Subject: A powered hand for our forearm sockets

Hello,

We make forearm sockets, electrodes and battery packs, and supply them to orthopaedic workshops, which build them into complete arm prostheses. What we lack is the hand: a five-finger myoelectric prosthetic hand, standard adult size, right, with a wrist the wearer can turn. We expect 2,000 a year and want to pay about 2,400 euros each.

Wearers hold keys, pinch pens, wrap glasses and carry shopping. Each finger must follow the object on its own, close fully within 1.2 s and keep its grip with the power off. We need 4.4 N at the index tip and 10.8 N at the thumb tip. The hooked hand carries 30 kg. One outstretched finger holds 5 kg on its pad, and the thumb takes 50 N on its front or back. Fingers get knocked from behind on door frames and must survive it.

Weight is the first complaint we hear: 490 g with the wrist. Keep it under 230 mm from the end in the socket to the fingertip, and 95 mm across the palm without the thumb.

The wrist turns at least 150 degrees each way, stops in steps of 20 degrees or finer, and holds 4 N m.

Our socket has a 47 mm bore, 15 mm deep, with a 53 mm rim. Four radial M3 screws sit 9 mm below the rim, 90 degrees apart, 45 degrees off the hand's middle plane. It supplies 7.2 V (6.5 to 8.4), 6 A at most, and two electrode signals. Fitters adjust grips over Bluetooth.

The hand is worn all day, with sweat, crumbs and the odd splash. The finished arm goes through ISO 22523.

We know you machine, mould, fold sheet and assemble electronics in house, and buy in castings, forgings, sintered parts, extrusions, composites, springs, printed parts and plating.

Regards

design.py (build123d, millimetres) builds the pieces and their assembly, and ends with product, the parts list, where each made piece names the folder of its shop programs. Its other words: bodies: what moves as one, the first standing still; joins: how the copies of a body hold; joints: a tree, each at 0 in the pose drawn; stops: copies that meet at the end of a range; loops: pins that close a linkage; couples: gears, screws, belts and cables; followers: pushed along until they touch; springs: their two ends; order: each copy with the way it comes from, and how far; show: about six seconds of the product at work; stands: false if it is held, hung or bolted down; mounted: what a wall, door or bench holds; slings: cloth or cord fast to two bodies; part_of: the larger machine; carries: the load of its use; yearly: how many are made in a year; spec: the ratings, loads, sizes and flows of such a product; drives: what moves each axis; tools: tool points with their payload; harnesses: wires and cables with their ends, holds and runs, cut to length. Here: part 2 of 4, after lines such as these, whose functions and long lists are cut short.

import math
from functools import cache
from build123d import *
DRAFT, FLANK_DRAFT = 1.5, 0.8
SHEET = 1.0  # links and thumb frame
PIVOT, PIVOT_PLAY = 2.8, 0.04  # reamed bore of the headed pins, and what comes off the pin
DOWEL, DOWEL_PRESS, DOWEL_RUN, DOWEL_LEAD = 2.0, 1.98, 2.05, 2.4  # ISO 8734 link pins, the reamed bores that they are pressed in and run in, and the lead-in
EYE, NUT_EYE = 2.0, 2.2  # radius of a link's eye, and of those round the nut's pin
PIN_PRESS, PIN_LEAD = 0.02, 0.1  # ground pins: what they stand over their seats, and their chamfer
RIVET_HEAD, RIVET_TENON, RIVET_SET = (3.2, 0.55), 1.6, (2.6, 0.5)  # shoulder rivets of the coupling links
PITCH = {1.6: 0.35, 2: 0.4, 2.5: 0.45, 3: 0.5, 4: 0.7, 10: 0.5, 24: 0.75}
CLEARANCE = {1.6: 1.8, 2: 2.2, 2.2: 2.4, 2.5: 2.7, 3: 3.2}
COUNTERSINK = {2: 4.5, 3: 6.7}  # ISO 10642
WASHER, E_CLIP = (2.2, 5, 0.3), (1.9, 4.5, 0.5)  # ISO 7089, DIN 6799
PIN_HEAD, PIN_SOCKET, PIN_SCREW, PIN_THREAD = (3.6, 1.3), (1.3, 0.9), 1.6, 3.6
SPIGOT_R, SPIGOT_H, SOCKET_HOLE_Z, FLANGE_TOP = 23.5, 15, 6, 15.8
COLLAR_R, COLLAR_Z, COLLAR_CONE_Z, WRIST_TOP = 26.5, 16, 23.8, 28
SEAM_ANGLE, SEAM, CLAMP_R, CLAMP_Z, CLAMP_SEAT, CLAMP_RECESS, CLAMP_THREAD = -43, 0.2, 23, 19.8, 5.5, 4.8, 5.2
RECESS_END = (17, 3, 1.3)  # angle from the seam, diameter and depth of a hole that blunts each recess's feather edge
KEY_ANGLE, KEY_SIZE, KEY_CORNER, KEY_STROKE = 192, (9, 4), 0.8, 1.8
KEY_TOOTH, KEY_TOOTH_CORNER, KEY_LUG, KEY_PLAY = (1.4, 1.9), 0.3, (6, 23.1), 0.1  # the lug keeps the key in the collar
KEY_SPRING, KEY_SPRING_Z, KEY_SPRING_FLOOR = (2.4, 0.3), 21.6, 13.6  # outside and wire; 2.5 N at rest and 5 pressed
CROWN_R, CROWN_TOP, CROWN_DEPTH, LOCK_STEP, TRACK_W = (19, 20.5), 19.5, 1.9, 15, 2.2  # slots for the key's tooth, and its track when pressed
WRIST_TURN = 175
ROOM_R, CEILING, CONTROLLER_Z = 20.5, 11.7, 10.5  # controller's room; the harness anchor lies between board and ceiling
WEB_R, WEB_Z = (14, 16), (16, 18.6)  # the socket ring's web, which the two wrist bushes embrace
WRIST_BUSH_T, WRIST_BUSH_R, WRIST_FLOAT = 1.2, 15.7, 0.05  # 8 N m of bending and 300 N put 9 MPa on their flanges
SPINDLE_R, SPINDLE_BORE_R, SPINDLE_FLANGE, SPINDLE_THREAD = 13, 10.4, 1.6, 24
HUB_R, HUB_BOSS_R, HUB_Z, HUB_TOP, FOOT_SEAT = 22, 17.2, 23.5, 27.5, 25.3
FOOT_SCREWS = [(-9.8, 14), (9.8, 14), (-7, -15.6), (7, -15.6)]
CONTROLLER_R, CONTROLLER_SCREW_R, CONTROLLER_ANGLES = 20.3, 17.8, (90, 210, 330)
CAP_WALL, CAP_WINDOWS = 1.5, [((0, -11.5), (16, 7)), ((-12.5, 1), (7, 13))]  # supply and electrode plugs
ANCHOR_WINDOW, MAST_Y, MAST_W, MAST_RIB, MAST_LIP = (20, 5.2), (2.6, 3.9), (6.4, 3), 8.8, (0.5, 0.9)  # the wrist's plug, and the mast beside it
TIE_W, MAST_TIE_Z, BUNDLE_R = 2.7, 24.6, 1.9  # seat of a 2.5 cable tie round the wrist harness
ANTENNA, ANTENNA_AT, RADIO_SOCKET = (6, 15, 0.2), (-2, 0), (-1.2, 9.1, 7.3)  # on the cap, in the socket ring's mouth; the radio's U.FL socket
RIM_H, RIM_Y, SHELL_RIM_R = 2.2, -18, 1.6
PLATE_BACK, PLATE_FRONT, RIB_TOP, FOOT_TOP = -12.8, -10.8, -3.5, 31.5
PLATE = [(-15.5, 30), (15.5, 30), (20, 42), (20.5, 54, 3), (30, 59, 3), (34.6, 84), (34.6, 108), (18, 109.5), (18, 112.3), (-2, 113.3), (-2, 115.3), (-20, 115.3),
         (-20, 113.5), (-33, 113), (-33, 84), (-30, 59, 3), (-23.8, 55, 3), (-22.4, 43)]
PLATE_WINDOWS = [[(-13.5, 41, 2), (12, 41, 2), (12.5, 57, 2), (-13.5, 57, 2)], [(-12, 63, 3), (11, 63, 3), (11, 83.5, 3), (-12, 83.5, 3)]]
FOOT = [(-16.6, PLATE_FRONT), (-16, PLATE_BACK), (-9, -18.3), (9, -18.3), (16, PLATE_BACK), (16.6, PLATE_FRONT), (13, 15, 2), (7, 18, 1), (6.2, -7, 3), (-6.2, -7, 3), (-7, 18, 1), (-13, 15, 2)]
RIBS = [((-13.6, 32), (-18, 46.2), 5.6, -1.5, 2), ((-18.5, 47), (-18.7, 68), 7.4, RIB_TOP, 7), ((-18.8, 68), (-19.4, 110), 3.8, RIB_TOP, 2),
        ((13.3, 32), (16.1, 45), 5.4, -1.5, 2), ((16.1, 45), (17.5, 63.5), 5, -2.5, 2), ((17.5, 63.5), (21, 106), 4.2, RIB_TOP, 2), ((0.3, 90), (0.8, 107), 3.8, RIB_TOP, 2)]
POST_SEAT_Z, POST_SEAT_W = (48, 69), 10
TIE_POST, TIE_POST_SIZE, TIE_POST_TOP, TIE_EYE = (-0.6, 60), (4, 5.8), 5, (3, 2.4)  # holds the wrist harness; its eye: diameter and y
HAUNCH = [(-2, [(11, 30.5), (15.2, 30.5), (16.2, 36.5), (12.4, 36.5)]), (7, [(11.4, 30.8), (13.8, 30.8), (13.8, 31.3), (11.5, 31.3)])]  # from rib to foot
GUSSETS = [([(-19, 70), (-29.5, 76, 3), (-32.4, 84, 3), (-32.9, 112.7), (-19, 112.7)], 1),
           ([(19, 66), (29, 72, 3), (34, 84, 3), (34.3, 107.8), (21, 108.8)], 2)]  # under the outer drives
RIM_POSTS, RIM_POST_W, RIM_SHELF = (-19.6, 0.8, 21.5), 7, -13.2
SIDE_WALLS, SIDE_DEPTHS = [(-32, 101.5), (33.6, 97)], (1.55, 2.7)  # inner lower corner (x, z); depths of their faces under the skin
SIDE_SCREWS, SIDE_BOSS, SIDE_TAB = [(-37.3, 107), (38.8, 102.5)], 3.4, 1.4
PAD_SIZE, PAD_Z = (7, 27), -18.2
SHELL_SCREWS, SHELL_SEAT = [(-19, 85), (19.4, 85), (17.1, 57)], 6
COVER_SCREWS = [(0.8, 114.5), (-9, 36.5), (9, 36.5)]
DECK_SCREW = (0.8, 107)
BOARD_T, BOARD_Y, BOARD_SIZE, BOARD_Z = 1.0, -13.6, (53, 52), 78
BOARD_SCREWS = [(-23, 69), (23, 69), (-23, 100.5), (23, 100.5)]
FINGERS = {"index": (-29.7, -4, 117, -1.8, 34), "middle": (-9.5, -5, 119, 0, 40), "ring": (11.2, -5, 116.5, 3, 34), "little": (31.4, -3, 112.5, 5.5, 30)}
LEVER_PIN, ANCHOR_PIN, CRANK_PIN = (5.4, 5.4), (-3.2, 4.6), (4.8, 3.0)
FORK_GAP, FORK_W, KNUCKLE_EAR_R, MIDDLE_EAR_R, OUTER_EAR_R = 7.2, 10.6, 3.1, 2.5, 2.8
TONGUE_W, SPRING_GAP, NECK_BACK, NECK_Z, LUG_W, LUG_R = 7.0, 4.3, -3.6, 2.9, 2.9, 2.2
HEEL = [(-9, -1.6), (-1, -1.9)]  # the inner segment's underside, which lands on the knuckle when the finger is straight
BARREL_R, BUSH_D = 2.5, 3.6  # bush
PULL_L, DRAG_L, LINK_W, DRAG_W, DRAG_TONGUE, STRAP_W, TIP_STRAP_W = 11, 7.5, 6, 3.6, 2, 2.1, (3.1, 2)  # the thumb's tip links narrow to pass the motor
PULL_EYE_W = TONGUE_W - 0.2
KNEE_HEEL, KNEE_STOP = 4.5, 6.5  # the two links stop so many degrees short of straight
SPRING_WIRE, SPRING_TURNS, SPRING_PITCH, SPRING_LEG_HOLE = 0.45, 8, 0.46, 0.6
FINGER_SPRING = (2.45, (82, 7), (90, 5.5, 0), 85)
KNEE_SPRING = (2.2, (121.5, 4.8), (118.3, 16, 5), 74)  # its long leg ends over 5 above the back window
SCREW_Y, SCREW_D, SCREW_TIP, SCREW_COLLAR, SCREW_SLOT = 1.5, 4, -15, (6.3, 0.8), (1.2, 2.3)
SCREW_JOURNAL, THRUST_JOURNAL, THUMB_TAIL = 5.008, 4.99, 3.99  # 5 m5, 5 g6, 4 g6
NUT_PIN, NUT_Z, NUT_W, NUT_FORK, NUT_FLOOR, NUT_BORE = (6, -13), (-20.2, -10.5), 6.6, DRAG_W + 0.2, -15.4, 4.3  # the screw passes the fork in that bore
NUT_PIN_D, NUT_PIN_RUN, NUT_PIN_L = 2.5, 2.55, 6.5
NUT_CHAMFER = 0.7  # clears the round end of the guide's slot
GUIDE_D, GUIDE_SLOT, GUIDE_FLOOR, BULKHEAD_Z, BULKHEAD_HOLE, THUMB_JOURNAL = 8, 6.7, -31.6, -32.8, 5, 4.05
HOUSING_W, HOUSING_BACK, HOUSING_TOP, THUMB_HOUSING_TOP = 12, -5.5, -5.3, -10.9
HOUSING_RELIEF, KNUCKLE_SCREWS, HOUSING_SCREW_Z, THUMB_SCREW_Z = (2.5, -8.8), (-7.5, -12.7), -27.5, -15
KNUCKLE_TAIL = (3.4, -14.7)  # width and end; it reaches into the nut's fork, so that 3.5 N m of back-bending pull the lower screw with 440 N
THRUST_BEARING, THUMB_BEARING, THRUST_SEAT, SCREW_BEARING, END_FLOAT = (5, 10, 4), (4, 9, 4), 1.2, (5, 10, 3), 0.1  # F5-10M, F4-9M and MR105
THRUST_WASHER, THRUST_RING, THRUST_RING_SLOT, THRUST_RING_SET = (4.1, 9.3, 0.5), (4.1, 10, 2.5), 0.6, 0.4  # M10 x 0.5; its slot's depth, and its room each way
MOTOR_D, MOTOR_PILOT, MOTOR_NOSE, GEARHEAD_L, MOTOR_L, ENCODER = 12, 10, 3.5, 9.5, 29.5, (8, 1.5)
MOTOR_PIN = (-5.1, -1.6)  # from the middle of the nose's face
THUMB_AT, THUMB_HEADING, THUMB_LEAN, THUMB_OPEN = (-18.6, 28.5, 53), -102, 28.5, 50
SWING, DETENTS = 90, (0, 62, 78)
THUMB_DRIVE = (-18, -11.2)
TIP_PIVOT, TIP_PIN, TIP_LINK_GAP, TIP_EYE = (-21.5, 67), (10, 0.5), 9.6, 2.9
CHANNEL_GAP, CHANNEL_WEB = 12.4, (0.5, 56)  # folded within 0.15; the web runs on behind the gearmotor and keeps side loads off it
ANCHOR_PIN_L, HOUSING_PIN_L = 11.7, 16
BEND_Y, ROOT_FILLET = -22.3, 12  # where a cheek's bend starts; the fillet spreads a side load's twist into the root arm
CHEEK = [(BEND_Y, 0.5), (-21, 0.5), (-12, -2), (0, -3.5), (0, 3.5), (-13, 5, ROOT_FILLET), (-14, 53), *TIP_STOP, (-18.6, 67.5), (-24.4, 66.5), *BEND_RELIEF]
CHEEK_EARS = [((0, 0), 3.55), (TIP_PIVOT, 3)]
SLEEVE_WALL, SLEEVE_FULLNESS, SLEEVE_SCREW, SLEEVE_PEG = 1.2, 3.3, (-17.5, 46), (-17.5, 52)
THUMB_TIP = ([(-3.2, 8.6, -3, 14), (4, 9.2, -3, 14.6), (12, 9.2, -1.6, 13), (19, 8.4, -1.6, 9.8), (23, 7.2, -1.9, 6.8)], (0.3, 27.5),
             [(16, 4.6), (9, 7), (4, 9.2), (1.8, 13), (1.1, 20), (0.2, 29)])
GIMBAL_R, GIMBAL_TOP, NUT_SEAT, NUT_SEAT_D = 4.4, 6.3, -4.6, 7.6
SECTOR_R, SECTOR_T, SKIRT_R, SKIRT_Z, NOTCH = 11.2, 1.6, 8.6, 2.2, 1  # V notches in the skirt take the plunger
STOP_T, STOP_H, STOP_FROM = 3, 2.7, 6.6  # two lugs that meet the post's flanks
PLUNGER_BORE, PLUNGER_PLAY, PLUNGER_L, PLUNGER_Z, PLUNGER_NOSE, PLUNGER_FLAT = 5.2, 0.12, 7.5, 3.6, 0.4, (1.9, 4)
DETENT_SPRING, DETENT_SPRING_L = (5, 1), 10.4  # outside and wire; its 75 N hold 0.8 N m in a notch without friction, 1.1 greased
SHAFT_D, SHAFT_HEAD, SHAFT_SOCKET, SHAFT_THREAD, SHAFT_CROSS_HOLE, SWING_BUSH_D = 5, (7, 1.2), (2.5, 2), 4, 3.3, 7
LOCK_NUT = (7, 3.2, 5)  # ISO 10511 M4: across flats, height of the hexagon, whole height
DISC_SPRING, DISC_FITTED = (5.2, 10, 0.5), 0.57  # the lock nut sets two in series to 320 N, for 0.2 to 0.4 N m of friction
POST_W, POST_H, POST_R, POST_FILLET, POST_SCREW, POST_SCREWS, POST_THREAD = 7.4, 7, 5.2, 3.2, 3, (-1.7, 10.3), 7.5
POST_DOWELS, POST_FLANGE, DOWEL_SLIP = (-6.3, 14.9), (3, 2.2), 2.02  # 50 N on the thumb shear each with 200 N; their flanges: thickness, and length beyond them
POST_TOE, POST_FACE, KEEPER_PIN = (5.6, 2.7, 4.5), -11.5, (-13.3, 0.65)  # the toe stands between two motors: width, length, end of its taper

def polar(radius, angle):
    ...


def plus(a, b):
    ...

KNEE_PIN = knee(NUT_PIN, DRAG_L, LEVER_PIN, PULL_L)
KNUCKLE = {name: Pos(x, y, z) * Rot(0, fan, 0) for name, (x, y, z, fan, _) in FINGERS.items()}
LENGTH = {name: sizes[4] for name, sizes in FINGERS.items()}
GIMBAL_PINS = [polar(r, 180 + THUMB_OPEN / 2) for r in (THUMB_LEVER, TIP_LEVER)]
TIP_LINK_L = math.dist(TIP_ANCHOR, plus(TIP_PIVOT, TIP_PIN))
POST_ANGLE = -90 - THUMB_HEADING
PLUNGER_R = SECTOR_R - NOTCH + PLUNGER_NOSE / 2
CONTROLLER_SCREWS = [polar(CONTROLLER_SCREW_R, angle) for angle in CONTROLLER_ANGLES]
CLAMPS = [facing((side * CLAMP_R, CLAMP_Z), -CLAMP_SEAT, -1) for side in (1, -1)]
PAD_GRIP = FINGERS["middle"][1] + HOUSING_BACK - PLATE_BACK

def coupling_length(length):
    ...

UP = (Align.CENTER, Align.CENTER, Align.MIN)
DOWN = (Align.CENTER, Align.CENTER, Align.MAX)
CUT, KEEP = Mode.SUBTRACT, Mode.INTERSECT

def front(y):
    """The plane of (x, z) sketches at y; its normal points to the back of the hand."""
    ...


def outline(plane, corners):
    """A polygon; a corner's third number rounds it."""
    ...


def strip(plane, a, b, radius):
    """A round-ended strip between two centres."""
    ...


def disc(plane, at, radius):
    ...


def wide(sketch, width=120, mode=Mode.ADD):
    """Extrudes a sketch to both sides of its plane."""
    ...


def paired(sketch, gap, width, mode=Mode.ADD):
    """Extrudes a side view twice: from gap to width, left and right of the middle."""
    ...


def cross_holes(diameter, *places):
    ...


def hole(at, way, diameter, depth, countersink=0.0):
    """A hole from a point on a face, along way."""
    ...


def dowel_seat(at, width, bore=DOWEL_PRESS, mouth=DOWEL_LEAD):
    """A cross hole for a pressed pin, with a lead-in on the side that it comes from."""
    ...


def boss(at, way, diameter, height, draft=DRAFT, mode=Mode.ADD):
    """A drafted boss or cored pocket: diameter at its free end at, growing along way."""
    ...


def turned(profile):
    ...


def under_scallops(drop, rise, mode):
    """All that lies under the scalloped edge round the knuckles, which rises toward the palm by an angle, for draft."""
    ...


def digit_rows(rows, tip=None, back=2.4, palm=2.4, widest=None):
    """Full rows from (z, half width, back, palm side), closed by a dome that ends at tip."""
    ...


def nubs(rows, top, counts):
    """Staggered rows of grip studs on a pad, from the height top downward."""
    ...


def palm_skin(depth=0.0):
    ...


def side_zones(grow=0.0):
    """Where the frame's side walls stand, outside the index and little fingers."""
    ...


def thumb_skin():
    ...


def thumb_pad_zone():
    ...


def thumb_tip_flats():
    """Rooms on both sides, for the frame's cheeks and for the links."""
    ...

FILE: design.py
def thumb_tip_coring():
    return extrude(outline(front(3.2), [(-1.9, -5), (1.9, -5), (1.9, 3.9, 1), (-1.9, 3.9, 1)]), 15, dir=(0, 1, 0), taper=-3, mode=Mode.PRIVATE)


def thumb_tip_reliefs():
    wide(outline(Plane.YZ, [(-5, 0.5), (-2, -2.45, 2), (5.5, -2.6), (11.5, -1.75, 3), (16, 2.5), (16, -5), (-5, -5)]), mode=CUT)
    add(thumb_tip_flats(), mode=CUT)
    add(thumb_tip_coring(), mode=CUT)
    extrude(outline(front(-2.2), [(-4, -5), (4, -5), (4, 5, 0.6), (-4, 5, 0.6)]), 3, dir=(0, -1, 0), taper=-3, mode=CUT)


@cache
def thumb_tip_casting():
    with BuildPart() as tip:
        add(thumb_skin())
        add(thumb_pad_zone(), mode=CUT)
        thumb_tip_reliefs()
    return tip.part


def make_thumb_tip():
    with BuildPart() as tip:
        add(thumb_tip_casting())
        cross_holes(PIVOT, (0, 0), TIP_PIN)
    return tip.part


@cache
def padded_thumb():
    with BuildPart() as whole:
        add(thumb_skin())
        nubs(digit_rows(*THUMB_TIP[:2], back=3, palm=2.4), 23, (3, 4, 5, 4, 5, 4, 3))
        thumb_tip_reliefs()
    return whole.part


def make_thumb_pad():
    with BuildPart() as pad:
        add(padded_thumb())
        add(thumb_pad_zone(), mode=KEEP)
    return pad.part


# ---------------------------------------------------------------- wrist

SPINDLE_SEAT, HUB_END, SPINDLE_TOP = WEB_Z[0] - WRIST_BUSH_T, WEB_Z[1] + WRIST_BUSH_T + WRIST_FLOAT, HUB_TOP - 0.2
SPINDLE_END, SPINDLE_RELIEF = SPINDLE_SEAT - SPINDLE_FLANGE, (SPINDLE_THREAD - 1, HUB_END + 1.2)
SOCKET_OUTSIDE = [(SPIGOT_R - 0.5, 0), (SPIGOT_R, 0.5), (SPIGOT_R, SPIGOT_H), (COLLAR_R, SPIGOT_H), (COLLAR_R, FLANGE_TOP), (CROWN_R[1], FLANGE_TOP), (CROWN_R[1], CROWN_TOP)]
SOCKET_INSIDE = [(ROOM_R + 0.4, 0), (ROOM_R, 0.4), (ROOM_R, CEILING), (WEB_R[1] + 0.3, CEILING), (WEB_R[1], CEILING + 0.3), (WEB_R[1], WEB_Z[0]), (WEB_R[0], WEB_Z[0]),
                 (WEB_R[0], WEB_Z[1]), (WEB_R[1], WEB_Z[1]), (WEB_R[1], CROWN_TOP)]
SPINDLE_OUTSIDE = [(SPINDLE_THREAD / 2 - 0.5, SPINDLE_TOP), (SPINDLE_THREAD / 2, SPINDLE_TOP - 0.5), (SPINDLE_THREAD / 2, HUB_END), (SPINDLE_R - 0.04, HUB_END),
                   (SPINDLE_R - 0.04, SPINDLE_SEAT), (WRIST_BUSH_R, SPINDLE_SEAT), (WRIST_BUSH_R, SPINDLE_END)]
WRIST_BUSH_OUTSIDE = [(WEB_R[0] - 0.2, -WRIST_BUSH_T), (WEB_R[0], 0.2 - WRIST_BUSH_T), (WEB_R[0], 0), (WRIST_BUSH_R, 0), (WRIST_BUSH_R, WRIST_BUSH_T)]
HUB_OUTSIDE = [(HUB_BOSS_R, HUB_END), (HUB_BOSS_R, HUB_Z), (HUB_R - 0.3, HUB_Z), (HUB_R, HUB_Z + 0.3), (HUB_R, HUB_TOP)]
COLLAR_BORE_R = CROWN_R[1] + 0.3
COLLAR_OUTSIDE = [(SPIGOT_R, WRIST_TOP), (COLLAR_R, COLLAR_CONE_Z), (COLLAR_R, COLLAR_Z)]
COLLAR_INSIDE = [(HUB_R + 0.3, WRIST_TOP), (HUB_R, WRIST_TOP - 0.3), (HUB_R, HUB_Z), (COLLAR_BORE_R, HUB_Z), (COLLAR_BORE_R, COLLAR_Z)]
COLLAR_PIN_Z, COLLAR_PIN_IN, COLLAR_PIN_HOLE = (HUB_Z + HUB_TOP) / 2, 4.5, 1.8
SOCKET_HOLES = [((*polar(SPIGOT_R, angle), SOCKET_HOLE_Z), (*polar(-1, angle), 0)) for angle in range(45, 360, 90)]
RECESS_ENDS = [((*polar(COLLAR_R, angle), CLAMP_Z), (*polar(-1, angle), 0), *RECESS_END[1:]) for angle in (-RECESS_END[0], 180 + RECESS_END[0])]
SPANNER_HOLES = [((side * (SPINDLE_BORE_R + 1.6), 0, SPINDLE_END), (0, 0, 1), 1.5, SPINDLE_FLANGE - 0.4) for side in (1, -1)]
HUB_PIN_HOLE = ((*polar(HUB_R, SEAM_ANGLE - 90), COLLAR_PIN_Z), (*polar(-1, SEAM_ANGLE - 90), 0), DOWEL_PRESS, COLLAR_PIN_IN)
KEY_SPRING_HOLE = ((*polar(HUB_BOSS_R, KEY_ANGLE), KEY_SPRING_Z), (*polar(-1, KEY_ANGLE), 0), KEY_SPRING[0] + 0.2, HUB_BOSS_R - KEY_SPRING_FLOOR)
LOCK_SLOTS = [KEY_ANGLE + angle for angle in range(LOCK_STEP - 180, 180, LOCK_STEP)]
TRACK_R = CROWN_R[0] - TRACK_W / 2
TRACK_SWEEP = WRIST_TURN - 0.1  # its round ends meet the tooth's corners


def make_socket_ring():
    with BuildPart() as ring:
        turned(SOCKET_OUTSIDE + SOCKET_INSIDE[::-1])
        with BuildSketch(Plane.XY.offset(CROWN_TOP)):
            with BuildLine(mode=Mode.PRIVATE):
                track = CenterArc((0, 0), TRACK_R, KEY_ANGLE - TRACK_SWEEP, 2 * TRACK_SWEEP)
            SlotArc(track, TRACK_W)
            with Locations(*[Rot(0, 0, angle) * Pos(CROWN_R[1], 0) for angle in LOCK_SLOTS]):
                Rectangle(5, KEY_TOOTH[1] + KEY_PLAY)
        extrude(amount=-CROWN_DEPTH, mode=CUT)
        for at, way in SOCKET_HOLES:
            hole(at, way, 3, 4)
        for at in CONTROLLER_SCREWS:
            hole((*at, CEILING), (0, 0, 1), 2, 3.3)
    return ring.part


def make_wrist_bush():
    with BuildPart() as bush:
        turned([*WRIST_BUSH_OUTSIDE, (SPINDLE_R, WRIST_BUSH_T), (SPINDLE_R, -WRIST_BUSH_T)])
    return bush.part


def make_wrist_spindle():
    """Screwed into the hub up to its shoulder, so that its flange and the hub's boss bear on the socket ring's web from both sides."""
    with BuildPart() as spindle:
        turned([*SPINDLE_OUTSIDE, (SPINDLE_BORE_R, SPINDLE_END), (SPINDLE_BORE_R, SPINDLE_TOP)])
        with Locations((0, 0, HUB_END)):
            add(ring(SPINDLE_RELIEF[0], 2 * SPINDLE_R, SPINDLE_RELIEF[1] - HUB_END), mode=CUT)
        for sizes in SPANNER_HOLES:
            hole(*sizes)
    return spindle.part


def make_wrist_hub():
    with BuildPart() as hub:
        turned([*HUB_OUTSIDE, (SPINDLE_THREAD / 2, HUB_TOP), (SPINDLE_THREAD / 2, HUB_END)])
        hole(*HUB_PIN_HOLE)
        hole(*KEY_SPRING_HOLE)
        for at in FOOT_SCREWS:
            hole((*at, FOOT_SEAT), (0, 0, 1), CLEARANCE[2.5], HUB_TOP - FOOT_SEAT)
            hole((*at, FOOT_SEAT), (0, 0, -1), CLAMP_RECESS, FOOT_SEAT - HUB_END)
    return hub.part


def collar_half(side):
    with BuildPart() as half:
        turned(COLLAR_OUTSIDE + COLLAR_INSIDE[::-1])
        split(bisect_by=Plane((0, side * SEAM / 2, 0), z_dir=(0, side, 0)), keep=Keep.TOP)
    return half.part


def make_back_collar():
    """The half with the key's window. Two screws draw the halves onto the hub, and a pin carries the key's torque."""
    with BuildPart() as collar:
        add(collar_half(-1))
        for clamp, end in zip(CLAMPS, RECESS_ENDS):
            hole(*end)
            hole(clamp.position, (0, -1, 0), CLAMP_RECESS, 20)
            hole(clamp.position, (0, 1, 0), CLEARANCE[2.5], CLAMP_SEAT)
        hole((0, 0, COLLAR_PIN_Z), (0, -1, 0), DOWEL_RUN, HUB_R + COLLAR_PIN_HOLE)
        with BuildSketch(Plane.YZ.rotated((0, 0, KEY_ANGLE - SEAM_ANGLE))):
            with Locations((0, CLAMP_Z)):
                RectangleRounded(*KEY_SIZE, KEY_CORNER)
        extrude(amount=COLLAR_R + 1, mode=CUT)
    return collar.part


def make_palm_collar():
    with BuildPart() as collar:
        add(collar_half(1))
        for side in (1, -1):
            hole((side * CLAMP_R, SEAM / 2, CLAMP_Z), (0, 1, 0), 2.5, CLAMP_THREAD)
    return collar.part


def make_wrist_key():
    """It reaches over the socket ring's crown. Its tooth stands in one of the slots, and is pushed inward out of it to turn the hand."""
    width, height = (size - KEY_PLAY for size in KEY_SIZE)
    with BuildPart() as key:
        with BuildSketch(Plane.YZ.offset(CROWN_R[0])):
            with Locations((0, CLAMP_Z)):
                RectangleRounded(width, height, KEY_CORNER)
        extrude(amount=COLLAR_R + KEY_STROKE - CROWN_R[0])
        chamfer(key.edges().group_by(Axis.X)[-1], 0.3)
        Box(2 * (COLLAR_BORE_R + KEY_STROKE), 20, CROWN_TOP + 0.2, align=UP, mode=CUT)
        with BuildSketch(Plane.XY.offset(CLAMP_Z)):
            with Locations((CROWN_R[0] + KEY_TOOTH[0] / 2, 0)):
                RectangleRounded(*KEY_TOOTH, KEY_TOOTH_CORNER)
        extrude(amount=-height / 2)
        with BuildSketch(Plane.XY.offset(CLAMP_Z)):
            with Locations((CROWN_R[0], 0)):
                Rectangle(3, KEY_LUG[0], align=(Align.MIN, Align.CENTER))
            Circle(COLLAR_BORE_R, mode=KEEP)
        extrude(amount=KEY_LUG[1] - CLAMP_Z)
    return key.part


KEY_SPRING_L = CROWN_R[0] - KEY_SPRING_FLOOR


def make_key_spring():
    return coil(*KEY_SPRING, KEY_SPRING_L)


CAP_SEAT = CONTROLLER_Z - BOARD_T - 1.3


def windows(places):
    with BuildSketch() as sketch:
        for at, size in places:
            with Locations(at):
                RectangleRounded(*size, 1)
    return sketch.sketch


def make_wrist_cap():
    with BuildPart() as cap:
        Cylinder(ROOM_R, CAP_WALL, align=UP)
        for at in CONTROLLER_SCREWS:
            boss((*at, CONTROLLER_Z - BOARD_T), (0, 0, -1), 6.6, CONTROLLER_Z - BOARD_T - 1)
        boss((0, 0, CONTROLLER_Z), (0, 0, -1), 2 * ROOM_R - 0.8, CONTROLLER_Z, mode=KEEP)
        for angle, at in zip(CONTROLLER_ANGLES, CONTROLLER_SCREWS):
            extrude(strip(Plane.XY, at, polar(ROOM_R + 2, angle), 2.35), CAP_SEAT, taper=DRAFT, mode=CUT)
            hole((*at, 0), (0, 0, 1), CLEARANCE[2], CONTROLLER_Z)
        extrude(windows(CAP_WINDOWS), CAP_WALL, mode=CUT)
    return cap.part


def under_mast_lip():
    """What the core leaves open, through the disc, to form the lip."""
    half = MAST_W[1] / 2 + 0.3
    plan = outline(Plane.XY.offset(MAST_TIE_Z + TIE_W / 2), [(-half, MAST_Y[1]), (half, MAST_Y[1]), (half, MAST_RIB), (-half, MAST_RIB)])
    with BuildPart() as room:
        extrude(plan, MAST_TIE_Z, dir=(0, 0, -1), taper=-FLANK_DRAFT)
    return room.part


def make_harness_anchor():
    """Clamped with the controller board. The wrist harness is tied to its mast, on the wrist's axis, so that no twist or pull reaches the plug"""
    (face, back), (foot, neck), (lip, lip_h) = MAST_Y, (w / 2 for w in MAST_W), MAST_LIP
    low, high, lean = MAST_TIE_Z - TIE_W / 2, MAST_TIE_Z + TIE_W / 2, 0.15
    with BuildPart() as anchor:
        wide(outline(Plane.YZ, [(face, CEILING), (MAST_RIB, CEILING), (back + lip, low), (back + lip, high + lip_h), (face + lean, high + lip_h)]))
        flank = [(foot, CEILING), (foot - lean, low), (neck, low), (neck - 0.05, high + lip_h)]
        wide(outline(Plane.XZ, [*flank, *((-x, z) for x, z in flank[::-1])]), mode=KEEP)
        extrude(disc(Plane.XY.offset(CONTROLLER_Z), (0, 0), CONTROLLER_R), CEILING - CONTROLLER_Z)
        extrude(windows([*CAP_WINDOWS, ((0, 0), ANCHOR_WINDOW)]), CEILING, mode=CUT)
        add(under_mast_lip(), mode=CUT)
        for at in CONTROLLER_SCREWS:
            hole((*at, 0), (0, 0, 1), CLEARANCE[2], CEILING)
    return anchor.part


def make_antenna():
    with BuildPart() as antenna:
        Box(*ANTENNA, align=UP)
    return antenna.part


# ---------------------------------------------------------------- frame and boards

def frame_holes():
    """What is drilled in the frame: mouth, way, diameter, depth, countersink, length of thread."""
    inward, outward = (0, -1, 0), (0, 1, 0)
    seats = [(KNUCKLE[name] * Pos(0, HOUSING_BACK - PAD_GRIP, z)).position for name in FINGERS for z in (*KNUCKLE_SCREWS, HOUSING_SCREW_Z)]
    return [*((tuple(at), outward, CLEARANCE[2], 3, 0, 0) for at in seats),
            *(((THUMB_AT[0], PLATE_BACK, THUMB_AT[2] + z), outward, CLEARANCE[POST_SCREW], 10, COUNTERSINK[POST_SCREW], 0) for z in POST_SCREWS),
            ((TIE_POST[0] - TIE_POST_SIZE[0] / 2, TIE_EYE[1], TIE_POST[1]), (1, 0, 0), TIE_EYE[0], TIE_POST_SIZE[0], 0, 0),
            *(((x, PLATE_BACK, z), outward, CLEARANCE[2.2], 2.5, 0, 0) for x, z in COVER_SCREWS),
            *(((x, BOARD_Y, z), outward, 2, 5.6, 0, 2.8) for x, z in BOARD_SCREWS),
            *(((x, SHELL_SEAT, z), inward, 2, 5.2, 0, 5.2) for x, z in SHELL_SCREWS),
            *(((x, 0, z), inward, 1.6, 3.2, 0, 3.2) for x, z in SIDE_SCREWS),
            ((DECK_SCREW[0], RIB_TOP, DECK_SCREW[1]), inward, 2, 5.5, 0, 5.5),
            *(((x, y, HUB_TOP), (0, 0, 1), 2.5, 5.4, 0, 3.7) for x, y in FOOT_SCREWS)]


POST_DOWEL_HOLES = [((THUMB_AT[0], RIB_TOP, THUMB_AT[2] + z), (0, -1, 0), DOWEL_SLIP, 4, DOWEL_LEAD) for z in POST_DOWELS]


@cache
def rim_ties():
    """The shelf behind the fingers, and where the posts between the knuckles reach back to it."""
    with BuildPart() as ties:
        with BuildSketch(front(PLATE_FRONT)):
            with Locations(*[(x, 118) for x in RIM_POSTS]):
                Rectangle(RIM_POST_W, 30)
        extrude(amount=20, taper=-2)
        with Locations((0, RIM_SHELF, 118)):
            Box(100, 10, 28, align=(Align.CENTER, Align.MAX, Align.CENTER))
    return ties.part


@cache
def frame_casting(stock=0.0):
    """stock: what the mill takes off the foot, the drives' pads and the seat of the thumb's post."""
    forward, back = (0, 1, 0), (0, -1, 0)
    with BuildPart() as opening:
        add(palm_skin(SIDE_DEPTHS[1]))
        add(rim_ties(), mode=CUT)
        for (x, z), (wall_x, wall_z) in zip(SIDE_SCREWS, SIDE_WALLS):
            boss((x, 0, z), back, SIDE_BOSS, -PLATE_FRONT, draft=1, mode=CUT)
            with Locations((wall_x, PLATE_FRONT + 1, wall_z - 1)):
                Box(20, 5, 12, align=(Align.CENTER, Align.MAX, Align.MIN), mode=CUT)
    with BuildPart() as walls:
        add(palm_skin(SIDE_DEPTHS[0]))
        add(side_zones(), mode=KEEP)
    with BuildPart() as rim:
        add(palm_skin())
        split(bisect_by=front(0), keep=Keep.TOP)
        under_scallops(RIM_H, -1, CUT)
        add(walls.part)
        add(opening.part, mode=CUT)
        with Locations(*[(x, (PLATE_BACK + PLATE_FRONT) / 2, 116) for x in RIM_POSTS]):
            Box(RIM_POST_W, PLATE_FRONT - PLATE_BACK, 18)
        under_scallops(0, 1, KEEP)
    with BuildPart() as foot:
        extrude(outline(Plane.XY.offset(HUB_TOP - 2), FOOT), 8, dir=(0, 0, 1))
        wide(outline(Plane.YZ, [(-20, HUB_TOP - 2 * stock), (PLATE_FRONT, HUB_TOP - 2.7 * stock), (20, HUB_TOP - stock), (20, FOOT_TOP - 0.3),
                                (PLATE_FRONT, FOOT_TOP + 0.4), (-20, FOOT_TOP)]), mode=KEEP)
    with BuildPart() as frame:
        extrude(outline(front(PLATE_FRONT), PLATE), PLATE_FRONT - PLATE_BACK, dir=back)
        for window in PLATE_WINDOWS:
            wide(outline(Plane.XZ, window), mode=CUT)
        add([foot.part, rim.part])
        for corners, height in GUSSETS:
            extrude(outline(front(PLATE_FRONT), corners), height, dir=forward)
        for k, (a, b, width, crest, draft) in enumerate(RIBS):
            extrude(strip(front(PLATE_FRONT), a, b, width / 2), crest + stock * (k == 1) - PLATE_FRONT, dir=forward, taper=draft)
        extrude(strip(front(RIB_TOP + stock), *((THUMB_AT[0], z) for z in POST_SEAT_Z), POST_SEAT_W / 2), 5, dir=forward, mode=CUT)
        (x, z), (width, length) = TIE_POST, TIE_POST_SIZE
        extrude(strip(front(PLATE_FRONT), *((x, z + end * (length - width) / 2) for end in (-1, 1)), width / 2), TIE_POST_TOP - PLATE_FRONT, dir=forward, taper=DRAFT)
        for side in (-1, 1):
            loft([outline(front(y), [(side * x, z) for x, z in corners]) for y, corners in HAUNCH])
        boss((DECK_SCREW[0], RIB_TOP, DECK_SCREW[1]), back, 5.6, RIB_TOP - PLATE_FRONT)
        for x, z in SHELL_SCREWS:
            boss((x, SHELL_SEAT, z), back, 4.4, SHELL_SEAT - PLATE_FRONT)
        for x, z in BOARD_SCREWS:
            boss((x, BOARD_Y, z), forward, 4.6, PLATE_BACK - BOARD_Y, draft=5)
        for name, (x, y, z, fan, _) in FINGERS.items():
            with BuildSketch(front(PLATE_FRONT)):
                with Locations(Pos(x, z) * Rot(0, 0, -fan) * Pos(0, PAD_Z)):
                    RectangleRounded(*PAD_SIZE, 2)
            extrude(amount=PLATE_FRONT - y - HOUSING_BACK - stock)
            seats = [(KNUCKLE[name] * Pos(0, HOUSING_BACK - PAD_GRIP, screw_z)).position for screw_z in (*KNUCKLE_SCREWS, HOUSING_SCREW_Z)]
            extrude(strip(front(seats[0].Y), *((seat.X, seat.Z) for seat in seats[:2]), 2.4), 2.5, dir=back, taper=-3, mode=CUT)
            boss(seats[2], back, 4.8, 2.5, draft=3, mode=CUT)
            sunk = (COUNTERSINK[2] - 2) / 2
            for seat in seats:
                boss(seat + Vector(forward) * sunk, back, 2, sunk, draft=45, mode=CUT)
    return frame.part


def make_frame():
    with BuildPart() as frame:
        add(frame_casting())
        for *sizes, _ in frame_holes():
            hole(*sizes)
        for sizes in POST_DOWEL_HOLES:
            hole(*sizes)
    return frame.part


def make_motor_board():
    with BuildPart() as board:
        with BuildSketch():
            RectangleRounded(*BOARD_SIZE, 1)
            with Locations(*[(x, z - BOARD_Z) for x, z in BOARD_SCREWS]):
                Circle(CLEARANCE[2] / 2, mode=CUT)
        extrude(amount=BOARD_T)
    return board.part

def make_controller_board():
    with BuildPart() as board:
        with BuildSketch():
            Circle(CONTROLLER_R)
            with Locations(*CONTROLLER_SCREWS):
                Circle(CLEARANCE[2] / 2, mode=CUT)
        extrude(amount=BOARD_T)
    return board.part


# ---------------------------------------------------------------- linear drive

def housing_section():
    half = HOUSING_W / 2
    with BuildSketch() as section:
        Polygon((1 - half, HOUSING_BACK), (half - 1, HOUSING_BACK), (half, HOUSING_BACK + 1), (half, SCREW_Y), (-half, SCREW_Y), (-half, HOUSING_BACK + 1), align=None)
        with Locations((0, SCREW_Y)):
            Circle(half)
    return section.sketch


COLLAR_TOP, THUMB_COLLAR_TOP = BULKHEAD_Z - THRUST_BEARING[2], BULKHEAD_Z - THRUST_WASHER[2] - END_FLOAT
SCREW_END = COLLAR_TOP - SCREW_COLLAR[1] - SCREW_BEARING[2]
THRUST_RING_Z = THUMB_COLLAR_TOP - SCREW_COLLAR[1] - THUMB_BEARING[2]
THRUST_RING_CORE = THRUST_RING[1] - PITCH[THRUST_RING[1]]
MOTOR_FACE, THUMB_MOTOR_FACE = SCREW_END - END_FLOAT, THRUST_RING_Z - THRUST_RING[2] - THRUST_RING_SET
THUMB_SCREW_END = THUMB_MOTOR_FACE + END_FLOAT
HOUSING_PIN = plus(THUMB_DRIVE, (SCREW_Y + MOTOR_PIN[0], -THUMB_MOTOR_FACE - MOTOR_PIN[1]))


def housing(top, motor_face, bulkhead_hole, tapped, seat_floor=BULKHEAD_Z):
    end = motor_face - MOTOR_NOSE
    with BuildPart() as body:
        extrude(housing_section().moved(Pos(0, 0, end)), top - end)
        hole((0, SCREW_Y, top), (0, 0, -1), GUIDE_D, top - GUIDE_FLOOR, GUIDE_D + 0.6)
        hole((0, SCREW_Y, end), (0, 0, 1), bulkhead_hole, top - end)
        hole((0, SCREW_Y, end), (0, 0, 1), MOTOR_PILOT, seat_floor - end, MOTOR_PILOT + 0.4)
        cross_holes(DOWEL_PRESS, plus(MOTOR_PIN, (SCREW_Y, motor_face)))
        half = GUIDE_SLOT / 2
        extrude(outline(front(SCREW_Y), [(-half, 0), (-half, GUIDE_FLOOR, 1.6), (half, GUIDE_FLOOR, 1.6), (half, 0)]), 10, dir=(0, 1, 0), mode=CUT)
        for z in tapped:
            hole((0, HOUSING_BACK, z), (0, 1, 0), 2, 4)
    return body.part


def make_drive_housing():
    with BuildPart() as body:
        add(housing(HOUSING_TOP, MOTOR_FACE, BULKHEAD_HOLE, [HOUSING_SCREW_Z]))
        with Locations((0, *HOUSING_RELIEF)):  # room for the bent finger
            Box(20, 10, 10, align=(Align.CENTER, Align.MIN, Align.MIN), mode=CUT)
        for z in KNUCKLE_SCREWS:
            hole((0, HOUSING_BACK, z), (0, 1, 0), CLEARANCE[2], 4)
    return body.part


def make_thumb_housing():
    """Its bulkhead is the screw's journal."""
    with BuildPart() as body:
        add(housing(THUMB_HOUSING_TOP, THUMB_MOTOR_FACE, THUMB_JOURNAL, [HOUSING_SCREW_Z, THUMB_SCREW_Z], THRUST_RING_Z + THRUST_RING_SET))
        hole((0, SCREW_Y, BULKHEAD_Z), (0, 0, -1), THRUST_RING_CORE, BULKHEAD_Z - THRUST_RING_Z)
    return body.part


def make_thrust_washer():
    return ring(*THRUST_WASHER)


def make_thrust_ring():
    """Screwed in until the lead screw has its end float. It takes the grip's thrust into the housing, and guides the screw's tail."""
    with BuildPart() as nut:
        add(ring(*THRUST_RING))
        Box(2 * THRUST_RING[1], SCREW_SLOT[0], THRUST_RING_SLOT, align=UP, mode=CUT)
    return nut.part


def nut_section():
    with BuildSketch() as section:
        with Locations((0, SCREW_Y)):
            Circle(GUIDE_D / 2 - 0.03)
            Rectangle(NUT_W, NUT_PIN[0] + NUT_EYE - SCREW_Y, align=(Align.CENTER, Align.MIN))
    return section.sketch


def make_drive_nut():
    with BuildPart() as nut:
        extrude(nut_section().moved(Pos(0, 0, NUT_Z[0])), NUT_Z[1] - NUT_Z[0])
        chamfer(nut.edges().group_by(Axis.Z)[0], NUT_CHAMFER)
        with Locations((0, 0, NUT_FLOOR)):
            Box(NUT_FORK, 20, 10, align=UP, mode=CUT)
        hole((0, SCREW_Y, NUT_FLOOR), (0, 0, -1), SCREW_D, NUT_FLOOR - NUT_Z[0])
        hole((0, SCREW_Y, NUT_FLOOR), (0, 0, 1), NUT_BORE, NUT_Z[1] - NUT_FLOOR)
        dowel_seat(NUT_PIN, NUT_W, NUT_PIN_D, NUT_PIN_D + 2 * PIN_LEAD)
    return nut.part


def make_nut_pin():
    return dowel(NUT_PIN_L, NUT_PIN_D + PIN_PRESS, PIN_LEAD)


def screw_profile(neck, journal, end):
    """neck: from the thread down to the collar."""
    r, collar_r, top, tail = SCREW_D / 2, SCREW_COLLAR[0] / 2, neck[-1][1], journal / 2
    return [(0, SCREW_TIP), (r - 0.5, SCREW_TIP), (r, SCREW_TIP - 0.5), *neck, (collar_r, top), (collar_r, top - SCREW_COLLAR[1]), (tail, top - SCREW_COLLAR[1]),
            (tail, end + 0.3), (tail - 0.3, end), (0, end)]


FINGER_SCREW = screw_profile([(SCREW_D / 2, BULKHEAD_Z), (THRUST_JOURNAL / 2, BULKHEAD_Z - 0.6), (THRUST_JOURNAL / 2, COLLAR_TOP)], SCREW_JOURNAL, SCREW_END)
THUMB_SCREW = screw_profile([(SCREW_D / 2, THUMB_COLLAR_TOP)], THUMB_TAIL, THUMB_SCREW_END)


def lead_screw(profile):
    with BuildPart() as screw:
        turned(profile)
        with Locations((0, *profile[-1])):
            Box(10, *SCREW_SLOT, align=UP, mode=CUT)
    return screw.part


def make_lead_screw():
    return lead_screw(FINGER_SCREW)


def make_thumb_lead_screw():
    return lead_screw(THUMB_SCREW)


def make_gearmotor():
    """Planetary gearhead, coreless motor and Hall encoder. A pin through the nose's notch holds it with its lead the right way; no grip's thrust reaches it."""
    r, nose = MOTOR_D / 2, MOTOR_PILOT / 2 - 0.01
    with BuildPart() as case:
        turned([(0, -4), (1.5, -4), (1.5, -0.4), (4, -0.4), (4, 0), (nose - 0.2, 0), (nose, -0.2), (nose, -MOTOR_NOSE), (r, -MOTOR_NOSE), (r, -GEARHEAD_L),
                (r - 0.1, -GEARHEAD_L), (r - 0.1, -MOTOR_L, 0.8), (ENCODER[0] / 2, -MOTOR_L), (ENCODER[0] / 2, -MOTOR_L - ENCODER[1], 0.2), (0, -MOTOR_L - ENCODER[1])])
        cross_holes(DOWEL_RUN, MOTOR_PIN)
    return case.part


def make_gearmotor_shaft():
    """The tang's edges are chamfered, so that it finds the screw's slot."""
    half, top = SCREW_SLOT[0] / 2 - 0.02, SCREW_SLOT[1] - 0.3
    with BuildPart() as shaft:
        turned([(0, -4), (1.48, -4), (1.48, top), (0, top)])
        for side in (1, -1):
            wide(outline(Plane.YZ, [(side * y, z) for y, z in ((half, -0.2), (half, top - 0.4), (half - 0.4, top), (2, top), (2, -0.2))]), mode=CUT)
    return shaft.part


# ---------------------------------------------------------------- linkage

@cache
def knuckle_blank():
    flat, under_ears, (tail, tail_end) = HOUSING_RELIEF[0], -KNUCKLE_EAR_R - 0.3, KNUCKLE_TAIL
    with BuildPart() as knuckle:
        with Locations((0, SCREW_Y - 0.07, HOUSING_TOP)):  # its screws draw the spigot against the back of the bore
            Cylinder(GUIDE_D / 2 - 0.07, HOUSING_TOP - tail_end, align=DOWN)
        chamfer(knuckle.edges().sort_by(Axis.Z)[0], 0.3)
        flank = [(tail / 2 - 0.3, tail_end), (tail / 2, tail_end + 0.5), (tail / 2, NUT_Z[1] + 0.5, 0.4), (GUIDE_D, NUT_Z[1] + 0.5), (GUIDE_D, 0)]
        wide(outline(Plane.XZ, [*flank, *((-x, *rest) for x, *rest in flank[::-1])]), mode=KEEP)
        split(bisect_by=front(flat), keep=Keep.TOP)
        neck = outline(Plane.YZ, [(-5, HOUSING_TOP), (flat, HOUSING_TOP), (flat, 0), (-BARREL_R, 0), (-BARREL_R, -2.4), (-5, -3.3)])
        wide(neck + disc(Plane.YZ, (0, 0), BARREL_R), TONGUE_W)
        (y0, z0), (y1, z1) = HEEL
        stop = [(y, z0 + (z1 - z0) * (y - y0) / (y1 - y0) - 0.05) for y in (-3.8, -6.8)]
        flange = outline(Plane.YZ, [(HOUSING_BACK + 0.1, HOUSING_TOP), (flat, HOUSING_TOP), (flat, under_ears), (-3.2, under_ears), *stop, (-6.8, -2.8), (HOUSING_BACK + 0.1, under_ears)])
        wide(flange, HOUSING_W - 0.4)  # stands on the housing's side walls, in line with the links' pull
        buttress = outline(Plane.YZ, [(0, 0), ANCHOR_PIN, plus(ANCHOR_PIN, polar(LUG_R - 0.05, 190)), (-4, -3.5), (0, -3.5)])
        wide(buttress + strip(Plane.YZ, (0, 0), ANCHOR_PIN, LUG_R), LUG_W)
    return knuckle.part


def make_knuckle():
    with BuildPart() as knuckle:
        add(knuckle_blank())
        cross_holes(BUSH_D, (0, 0))
        cross_holes(DOWEL_RUN, ANCHOR_PIN)
        for z in KNUCKLE_SCREWS:
            hole((0, HOUSING_RELIEF[0], z), (0, -1, 0), 2, 6)
    return knuckle.part


KNUCKLE_BUSH, SWING_BUSH = (PIVOT + 0.03, BUSH_D, TONGUE_W), (SHAFT_D + 0.02, SWING_BUSH_D, POST_H)  # reamed over size by what the press closes them


def bush_profile(bore, outside, length):
    """A bush that is pressed in: 0.03 over its seat, with a lead-in."""
    r = outside / 2 + 0.015
    return [(bore / 2, length), (r - 0.15, length), (r, length - 0.4), (r, 0), (bore / 2, 0)]


def make_knuckle_bush():
    with BuildPart() as bush:
        turned(bush_profile(*KNUCKLE_BUSH))
    return bush.part


def make_swing_bush():
    with BuildPart() as bush:
        turned(bush_profile(*SWING_BUSH))
    return bush.part


@cache
def drag_link_blank():
    with BuildPart() as link:
        wide(strip(Plane.YZ, (0, 0), (0, DRAG_L), EYE) + disc(Plane.YZ, (0, 0), NUT_EYE), DRAG_W)
        shoulder = EYE + 0.4
        paired(outline(Plane.YZ, [(-3, shoulder), (3, shoulder), (3, 12), (-3, 12)]), DRAG_TONGUE, 8, mode=CUT)
        wide(outline(Plane.YZ, [(0, DRAG_L), (EYE, DRAG_L), (EYE, DRAG_L + KNEE_HEEL, 1.2), (0, DRAG_L + KNEE_HEEL)]), DRAG_TONGUE)
    return link.part


def make_drag_link():
    with BuildPart() as link:
        add(drag_link_blank())
        cross_holes(NUT_PIN_RUN, (0, 0))
        cross_holes(DOWEL_RUN, (0, DRAG_L))
    return link.part


def knee_spring_seat():
    """In the pull link: the way that the spring's short leg points, where it leaves the coil, and the coil's room from the pin."""
    radius, (heading, _), _, _ = KNEE_SPRING
    heading -= math.degrees(math.atan2(KNEE_PIN[0] - LEVER_PIN[0], LEVER_PIN[1] - KNEE_PIN[1]))
    return polar(-1, heading), plus((0, PULL_L), polar(radius, heading + 90)), radius + SPRING_WIRE / 2 + 0.1


def knee_spring_hole():
    (u, v), (y, z), room = knee_spring_seat()
    return (-coil_half(KNEE_SPRING), y + u * room, z + v * room), (0, u, v), SPRING_LEG_HOLE, 2.8


@cache
def knee_spring_room():
    (u, v), _, room = knee_spring_seat()
    floor = [(y, PULL_L + (room - u * y) / v) for y in (-30, room)]
    return extrude(outline(Plane.YZ, [*floor, (room, 40), (-30, 40)]), SPRING_GAP / 2, both=True, mode=Mode.PRIVATE)


@cache
def pull_link_blank():
    """The drag link's heel lands on the floor of its fork, so that a blow always folds the pair toward the palm. Its head hoods the knee spring."""
    rise, root, end, hood = math.tan(math.radians(KNEE_STOP)), KNEE_HEEL - 1.1, KNEE_HEEL + 0.7, knee_spring_seat()[2] + 0.75
    with BuildPart() as link:
        wide(strip(Plane.YZ, (0, 0), (0, PULL_L), EYE), LINK_W)
        wide(outline(Plane.YZ, [(0, end), (EYE, end), (hood, PULL_L - EYE, 4), (hood, PULL_L + EYE, 0.5), (0, PULL_L + EYE)]), LINK_W)
        wide(disc(Plane.YZ, (0, PULL_L), EYE), PULL_EYE_W)
        wide(outline(Plane.YZ, [(-3, -3), (3, -3), (3, end), (rise * end, end), (rise * root, root), (-0.35, root), (-EYE, end), (-3, end)]), DRAG_TONGUE + 0.2, mode=CUT)
        add(knee_spring_room(), mode=CUT)
    return link.part


def make_pull_link():
    with BuildPart() as link:
        add(pull_link_blank())
        dowel_seat((0, 0), LINK_W)
        cross_holes(DOWEL_RUN, (0, PULL_L))
        hole(*knee_spring_hole())
    return link.part


def flat_link(length, holes=(DOWEL, RIVET_TENON), widths=(STRAP_W, STRAP_W), far_eye=EYE):
    with BuildPart() as link:
        with BuildSketch(Plane.YZ) as blank:
            Polygon((-widths[0] / 2, 0), (widths[0] / 2, 0), (widths[1] / 2, length), (-widths[1] / 2, length), align=None)
            Circle(EYE)
            with Locations((0, length)):
                Circle(far_eye)
            fillet(blank.vertices().filter_by(lambda v: 0.5 < v.Y < length - 0.5), 2)
        extrude(amount=SHEET)
        cross_holes(holes[0], (0, 0))
        cross_holes(holes[1], (0, length))
    return link.part


def make_coupling_link():
    return flat_link(coupling_length(LENGTH["index"]))


def make_middle_coupling_link():
    return flat_link(coupling_length(LENGTH["middle"]))


def make_little_coupling_link():
    return flat_link(coupling_length(LENGTH["little"]))


def make_tip_link():
    return flat_link(TIP_LINK_L, (DOWEL_PRESS, PIVOT), TIP_STRAP_W, TIP_EYE)


def make_tip_anchor_pin():
    return dowel(ANCHOR_PIN_L, lead_in=PIN_LEAD)


RIVET_SHANK = SHEET + LUG_W + 0.2
RIVET_PROFILE = [(RIVET_TENON / 2 - 0.01, -RIVET_SHANK), (DOWEL / 2 - 0.01, -RIVET_SHANK), (DOWEL / 2 - 0.01, 0), (RIVET_HEAD[0] / 2, 0),
                 (RIVET_HEAD[0] / 2, RIVET_HEAD[1], 0.5), (0, RIVET_HEAD[1])]


def make_link_rivet():
    """Its head keeps one link of a pair; the other is riveted against its shoulder, which leaves the lug between them free."""
    (head, height), under = RIVET_SET, -RIVET_SHANK - SHEET
    with BuildPart() as rivet:
        turned([(0, under - height), (head / 2, under - height, 0.4), (head / 2, under), (RIVET_PROFILE[0][0], under), *RIVET_PROFILE])
    return rivet.part


def pin_profile(grip):
    r, (head, height) = (PIVOT - PIVOT_PLAY) / 2, PIN_HEAD
    return [(0, -grip - 0.1), (r - 0.1, -grip - 0.1), (r, -grip + 0.2), (r, 0), (head / 2, 0), (head / 2, height, 0.9), (0, height)]


PIN_GRIPS = {"Joint pin": FORK_W, "Thumb pin": CHANNEL_GAP + 2 * SHEET, "Tip link pin": TIP_LINK_GAP + 2 * SHEET}


def headed_pin(grip):
    """A hardened socket-head pin, tapped for the screw that makes its second head; 0.1 longer than what it passes, so that it clamps nothing."""
    with BuildPart() as pin:
        turned(pin_profile(grip))
        hole((0, 0, -grip - 0.1), (0, 0, 1), PIN_SCREW, PIN_THREAD)
        hex_socket(PIN_HEAD[1], *PIN_SOCKET)
    return pin.part


def make_joint_pin():
    return headed_pin(PIN_GRIPS["Joint pin"])


def make_thumb_pin():
    return headed_pin(PIN_GRIPS["Thumb pin"])


ROOT_GRIP = PIN_GRIPS["Thumb pin"] + 0.15
ROOT_PIN_L = ROOT_GRIP + E_CLIP[2] + 0.7


def make_root_pin():
    """The thumb's flexion pin. The post leaves no room for a screw, so a clip makes its second head"""
    with BuildPart() as pin:
        turned(pin_profile(ROOT_PIN_L))
        with Locations((0, 0, -ROOT_GRIP - E_CLIP[2] - 0.05)):
            add(ring(E_CLIP[0], PIVOT + 1, E_CLIP[2] + 0.05), mode=CUT)
    return pin.part


def make_tip_link_pin():
    return headed_pin(PIN_GRIPS["Tip link pin"])


def coil_angle(spring):
    return 360 * SPRING_TURNS + spring[1][0] - spring[2][0]


def coil_half(spring):
    return SPRING_PITCH * coil_angle(spring) / 720


@cache
def spring_path(spring):
    radius, (first, lead_in), (last, lead_out, inward), _ = spring
    count, parts = 12 * SPRING_TURNS, 2 * SPRING_TURNS
    points = [Vector(coil_half(spring) * (2 * k / count - 1), *polar(radius, first + 90 - coil_angle(spring) * k / count)) for k in range(count + 1)]
    ways = [Vector(0, *polar(1, first)), Vector(-math.tan(math.radians(inward)), *polar(1, last)).normalized()]
    coil = Edge.make_spline(points, ways, scale=False)
    return Wire([Edge.make_line(points[0] - ways[0] * lead_in, points[0]), *(coil.trim(k / parts, (k + 1) / parts) for k in range(parts)),
                 Edge.make_line(points[-1], points[-1] + ways[1] * lead_out)])


def torsion_spring(sizes):
    path = spring_path(sizes)
    with BuildPart() as spring:
        with BuildSketch(Plane(path @ 0, z_dir=path % 0)):
            Circle(SPRING_WIRE / 2)
        sweep(path=path)
    return spring.part


def make_finger_spring():
    """From the inner segment's back wall round the middle pin into the outer segment: 5 N mm open, 10 and 1230 MPa closed."""
    return torsion_spring(FINGER_SPRING)


def make_knee_spring():
    """From the pull link round the lever pin to the inner segment's back wall: 4.6 N mm open, 10 and 1250 MPa closed. It holds the knee on its stop,
    so that the nut pushes the finger open; the knee folds from 30 N mm at the knuckle, over three times the finger's weight."""
    return torsion_spring(KNEE_SPRING)


# ---------------------------------------------------------------- thumb, inside

def make_thumb_frame():
    """A folded channel: the drive is screwed to its web, and pinned through both cheeks against its thrust. The cheeks carry both of the thumb's pivots."""
    inside, half = THUMB_DRIVE[0] + HOUSING_BACK, CHANNEL_GAP / 2
    with BuildPart() as frame:
        with BuildSketch(Plane.XY.offset(CHANNEL_WEB[0])):
            with Locations((0, inside + 10)):
                RectangleRounded(2 * (half + SHEET), 2 * (10 + SHEET), BEND_Y - inside + SHEET)
                RectangleRounded(2 * half, 20, BEND_Y - inside, mode=CUT)
            with Locations((0, BEND_Y)):
                Rectangle(30, 30, align=(Align.CENTER, Align.MIN), mode=CUT)
        extrude(amount=CHANNEL_WEB[1] - CHANNEL_WEB[0])
        for cheek in (outline(Plane.YZ, CHEEK), *(disc(Plane.YZ, *ear) for ear in CHEEK_EARS)):
            paired(cheek, CHANNEL_GAP, CHANNEL_GAP + 2 * SHEET)
        cross_holes(PIVOT, (0, 0), TIP_PIVOT)
        cross_holes(DOWEL_RUN, HOUSING_PIN)
        cross_holes(1.6, SLEEVE_SCREW)
        cross_holes(2, SLEEVE_PEG)
        for z in (HOUSING_SCREW_Z, THUMB_SCREW_Z):
            hole((0, inside, THUMB_DRIVE[1] - z), (0, -1, 0), CLEARANCE[2], SHEET)
    return frame.part


def gimbal_fork():
    """The side view of the slot that takes the drag link's tongue."""
    return outline(Plane.YZ, [(-GIMBAL_R - 0.2, -12), (-GIMBAL_R - 0.2, 3), (-30, 3), (-30, -12)])


def sector_plan(plane):
    """The notched sector reaches from the back of one stop lug to the back of the other."""
    reach = POST_W / 2 + STOP_T
    return outline(plane.rotated((0, 0, POST_ANGLE)), [(-reach, 60), (-reach, STOP_FROM), (0, 0), (STOP_FROM, -GIMBAL_R), (STOP_FROM, -reach), (60, -reach), (60, 60)])


@cache
def gimbal_blank():
    width, reach = CHANNEL_GAP - 0.2, POST_W / 2 + STOP_T
    toward_post = Plane.XY.rotated((0, 0, POST_ANGLE)).offset(GIMBAL_TOP)
    with BuildPart() as gimbal:
        with BuildSketch(toward_post):
            for angle, side in ((0, -1), (SWING, 1)):
                with Locations(Rot(0, 0, angle) * Pos(STOP_FROM, side * (reach - STOP_T / 2))):
                    Rectangle(SECTOR_R, STOP_T, align=(Align.MIN, Align.CENTER))
            Circle(SECTOR_R, mode=KEEP)
        extrude(amount=STOP_H)
        turned([(0, GIMBAL_TOP), (SECTOR_R, GIMBAL_TOP), (SECTOR_R, SKIRT_Z), (SKIRT_R, SKIRT_Z), (SKIRT_R, GIMBAL_TOP - SECTOR_T, 0.5), (0, GIMBAL_TOP - SECTOR_T)])
        wide(sector_plan(Plane.XY), mode=KEEP)
        with BuildSketch(toward_post):
            with Locations(*[Rot(0, 0, angle) * Pos(SECTOR_R - NOTCH, 0) * Rot(0, 0, -45) for angle in DETENTS]):
                Rectangle(3, 3, align=Align.MIN)
        extrude(amount=-GIMBAL_TOP, mode=CUT)
        wide(outline(Plane.YZ, [(-GIMBAL_R, 0), (GIMBAL_R, 0), (GIMBAL_R, GIMBAL_TOP), (-GIMBAL_R, GIMBAL_TOP)]), width)
        wide(disc(Plane.YZ, (0, 0), GIMBAL_R), width)
        Cylinder(NUT_SEAT_D / 2, -NUT_SEAT, align=DOWN)
        wide(strip(Plane.YZ, (0, 0), GIMBAL_PINS[0], EYE), LINK_W)
        wide(strip(Plane.YZ, (0, 0), GIMBAL_PINS[1], LUG_R), TIP_LINK_GAP - 0.2)
        wide(gimbal_fork(), DRAG_TONGUE + 0.2, mode=CUT)
        Cylinder(SHAFT_D / 2 - 0.3, 30, mode=CUT)
    return gimbal.part


def make_thumb_bracket():
    with BuildPart() as gimbal:
        add(gimbal_blank())
        hole((0, 0, GIMBAL_TOP), (0, 0, -1), SHAFT_D, 12, SHAFT_D + 0.6)
        cross_holes(PIVOT, (0, 0))
        dowel_seat(GIMBAL_PINS[0], LINK_W)
        cross_holes(DOWEL_RUN, GIMBAL_PINS[1])
    return gimbal.part


POST_FOOT, POST_TOP = RIB_TOP - THUMB_AT[1], GIMBAL_TOP + POST_H
POST_SOLE = sum(POST_SCREWS) - POST_TOP
POST_ENDS, POST_HEEL = (POST_DOWELS[0] - POST_FLANGE[1], POST_DOWELS[1] + POST_FLANGE[1]), POST_FOOT + POST_FLANGE[0]
POST_FLANK = [(POST_TOE[0] / 2, POST_FOOT), (POST_TOE[0] / 2, POST_FOOT + POST_TOE[1]), (POST_W / 2, POST_FOOT + POST_TOE[2]), (POST_W / 2, 0)]
PLUNGER_DEPTH = PLUNGER_R + PLUNGER_L + DETENT_SPRING_L + POST_FACE


def make_thumb_post():
    with BuildPart() as post:
        with BuildSketch(Plane.XY.offset(POST_ENDS[0])) as plan:
            Circle(POST_R)
            Polygon(*POST_FLANK, *((-x, y) for x, y in POST_FLANK[::-1]), align=None)
            fillet(plan.vertices().filter_by(lambda v: -POST_R < v.Y < -1), POST_FILLET)
        low, high = POST_ENDS
        extrude(amount=high - low)
        wide(outline(Plane.YZ, [(POST_HEEL, low), (POST_HEEL, POST_SOLE), (POST_FACE, POST_SOLE), (POST_FACE, GIMBAL_TOP), (10, GIMBAL_TOP), (10, low)]), mode=CUT)
        wide(outline(Plane.YZ, [(POST_HEEL, high), (POST_HEEL, POST_TOP), (10, POST_TOP), (10, high)]), mode=CUT)
        hole((0, 0, POST_TOP), (0, 0, -1), SWING_BUSH_D, POST_H, SWING_BUSH_D + 0.6)
        hole((0, POST_FACE, PLUNGER_Z), (0, -1, 0), PLUNGER_BORE, PLUNGER_DEPTH)
        dowel_seat(KEEPER_PIN, POST_W)
        for z in POST_SCREWS:
            hole((0, POST_FOOT, z), (0, 1, 0), POST_SCREW, POST_THREAD)
        for z in POST_DOWELS:
            hole((0, POST_FOOT, z), (0, 1, 0), DOWEL_PRESS, POST_FLANGE[0], DOWEL_LEAD)
    return post.part


SHAFT_R, SHAFT_NECK, SHAFT_END = SHAFT_D / 2 - 0.015, POST_TOP + 2 * DISC_FITTED, NUT_SEAT - LOCK_NUT[2] - 1
SHAFT_PROFILE = [(0, SHAFT_END), (SHAFT_THREAD / 2 - 0.5, SHAFT_END), (SHAFT_THREAD / 2, SHAFT_END + 0.5), (SHAFT_THREAD / 2, NUT_SEAT + 1.9), (SHAFT_R, NUT_SEAT + 2.4),
                 (SHAFT_R, SHAFT_NECK), (SHAFT_HEAD[0] / 2, SHAFT_NECK), (SHAFT_HEAD[0] / 2, SHAFT_NECK + SHAFT_HEAD[1]), (0, SHAFT_NECK + SHAFT_HEAD[1])]
SHAFT_THREAD_END = NUT_SEAT + 0.8


def make_swing_shaft():
    """Its lock nut draws it down on the disc springs. The thumb's flexion pin passes it with room all round."""
    with BuildPart() as shaft:
        turned(SHAFT_PROFILE)
        cross_holes(SHAFT_CROSS_HOLE, (0, 0))
        hex_socket(SHAFT_PROFILE[-1][1], *SHAFT_SOCKET)
    return shaft.part
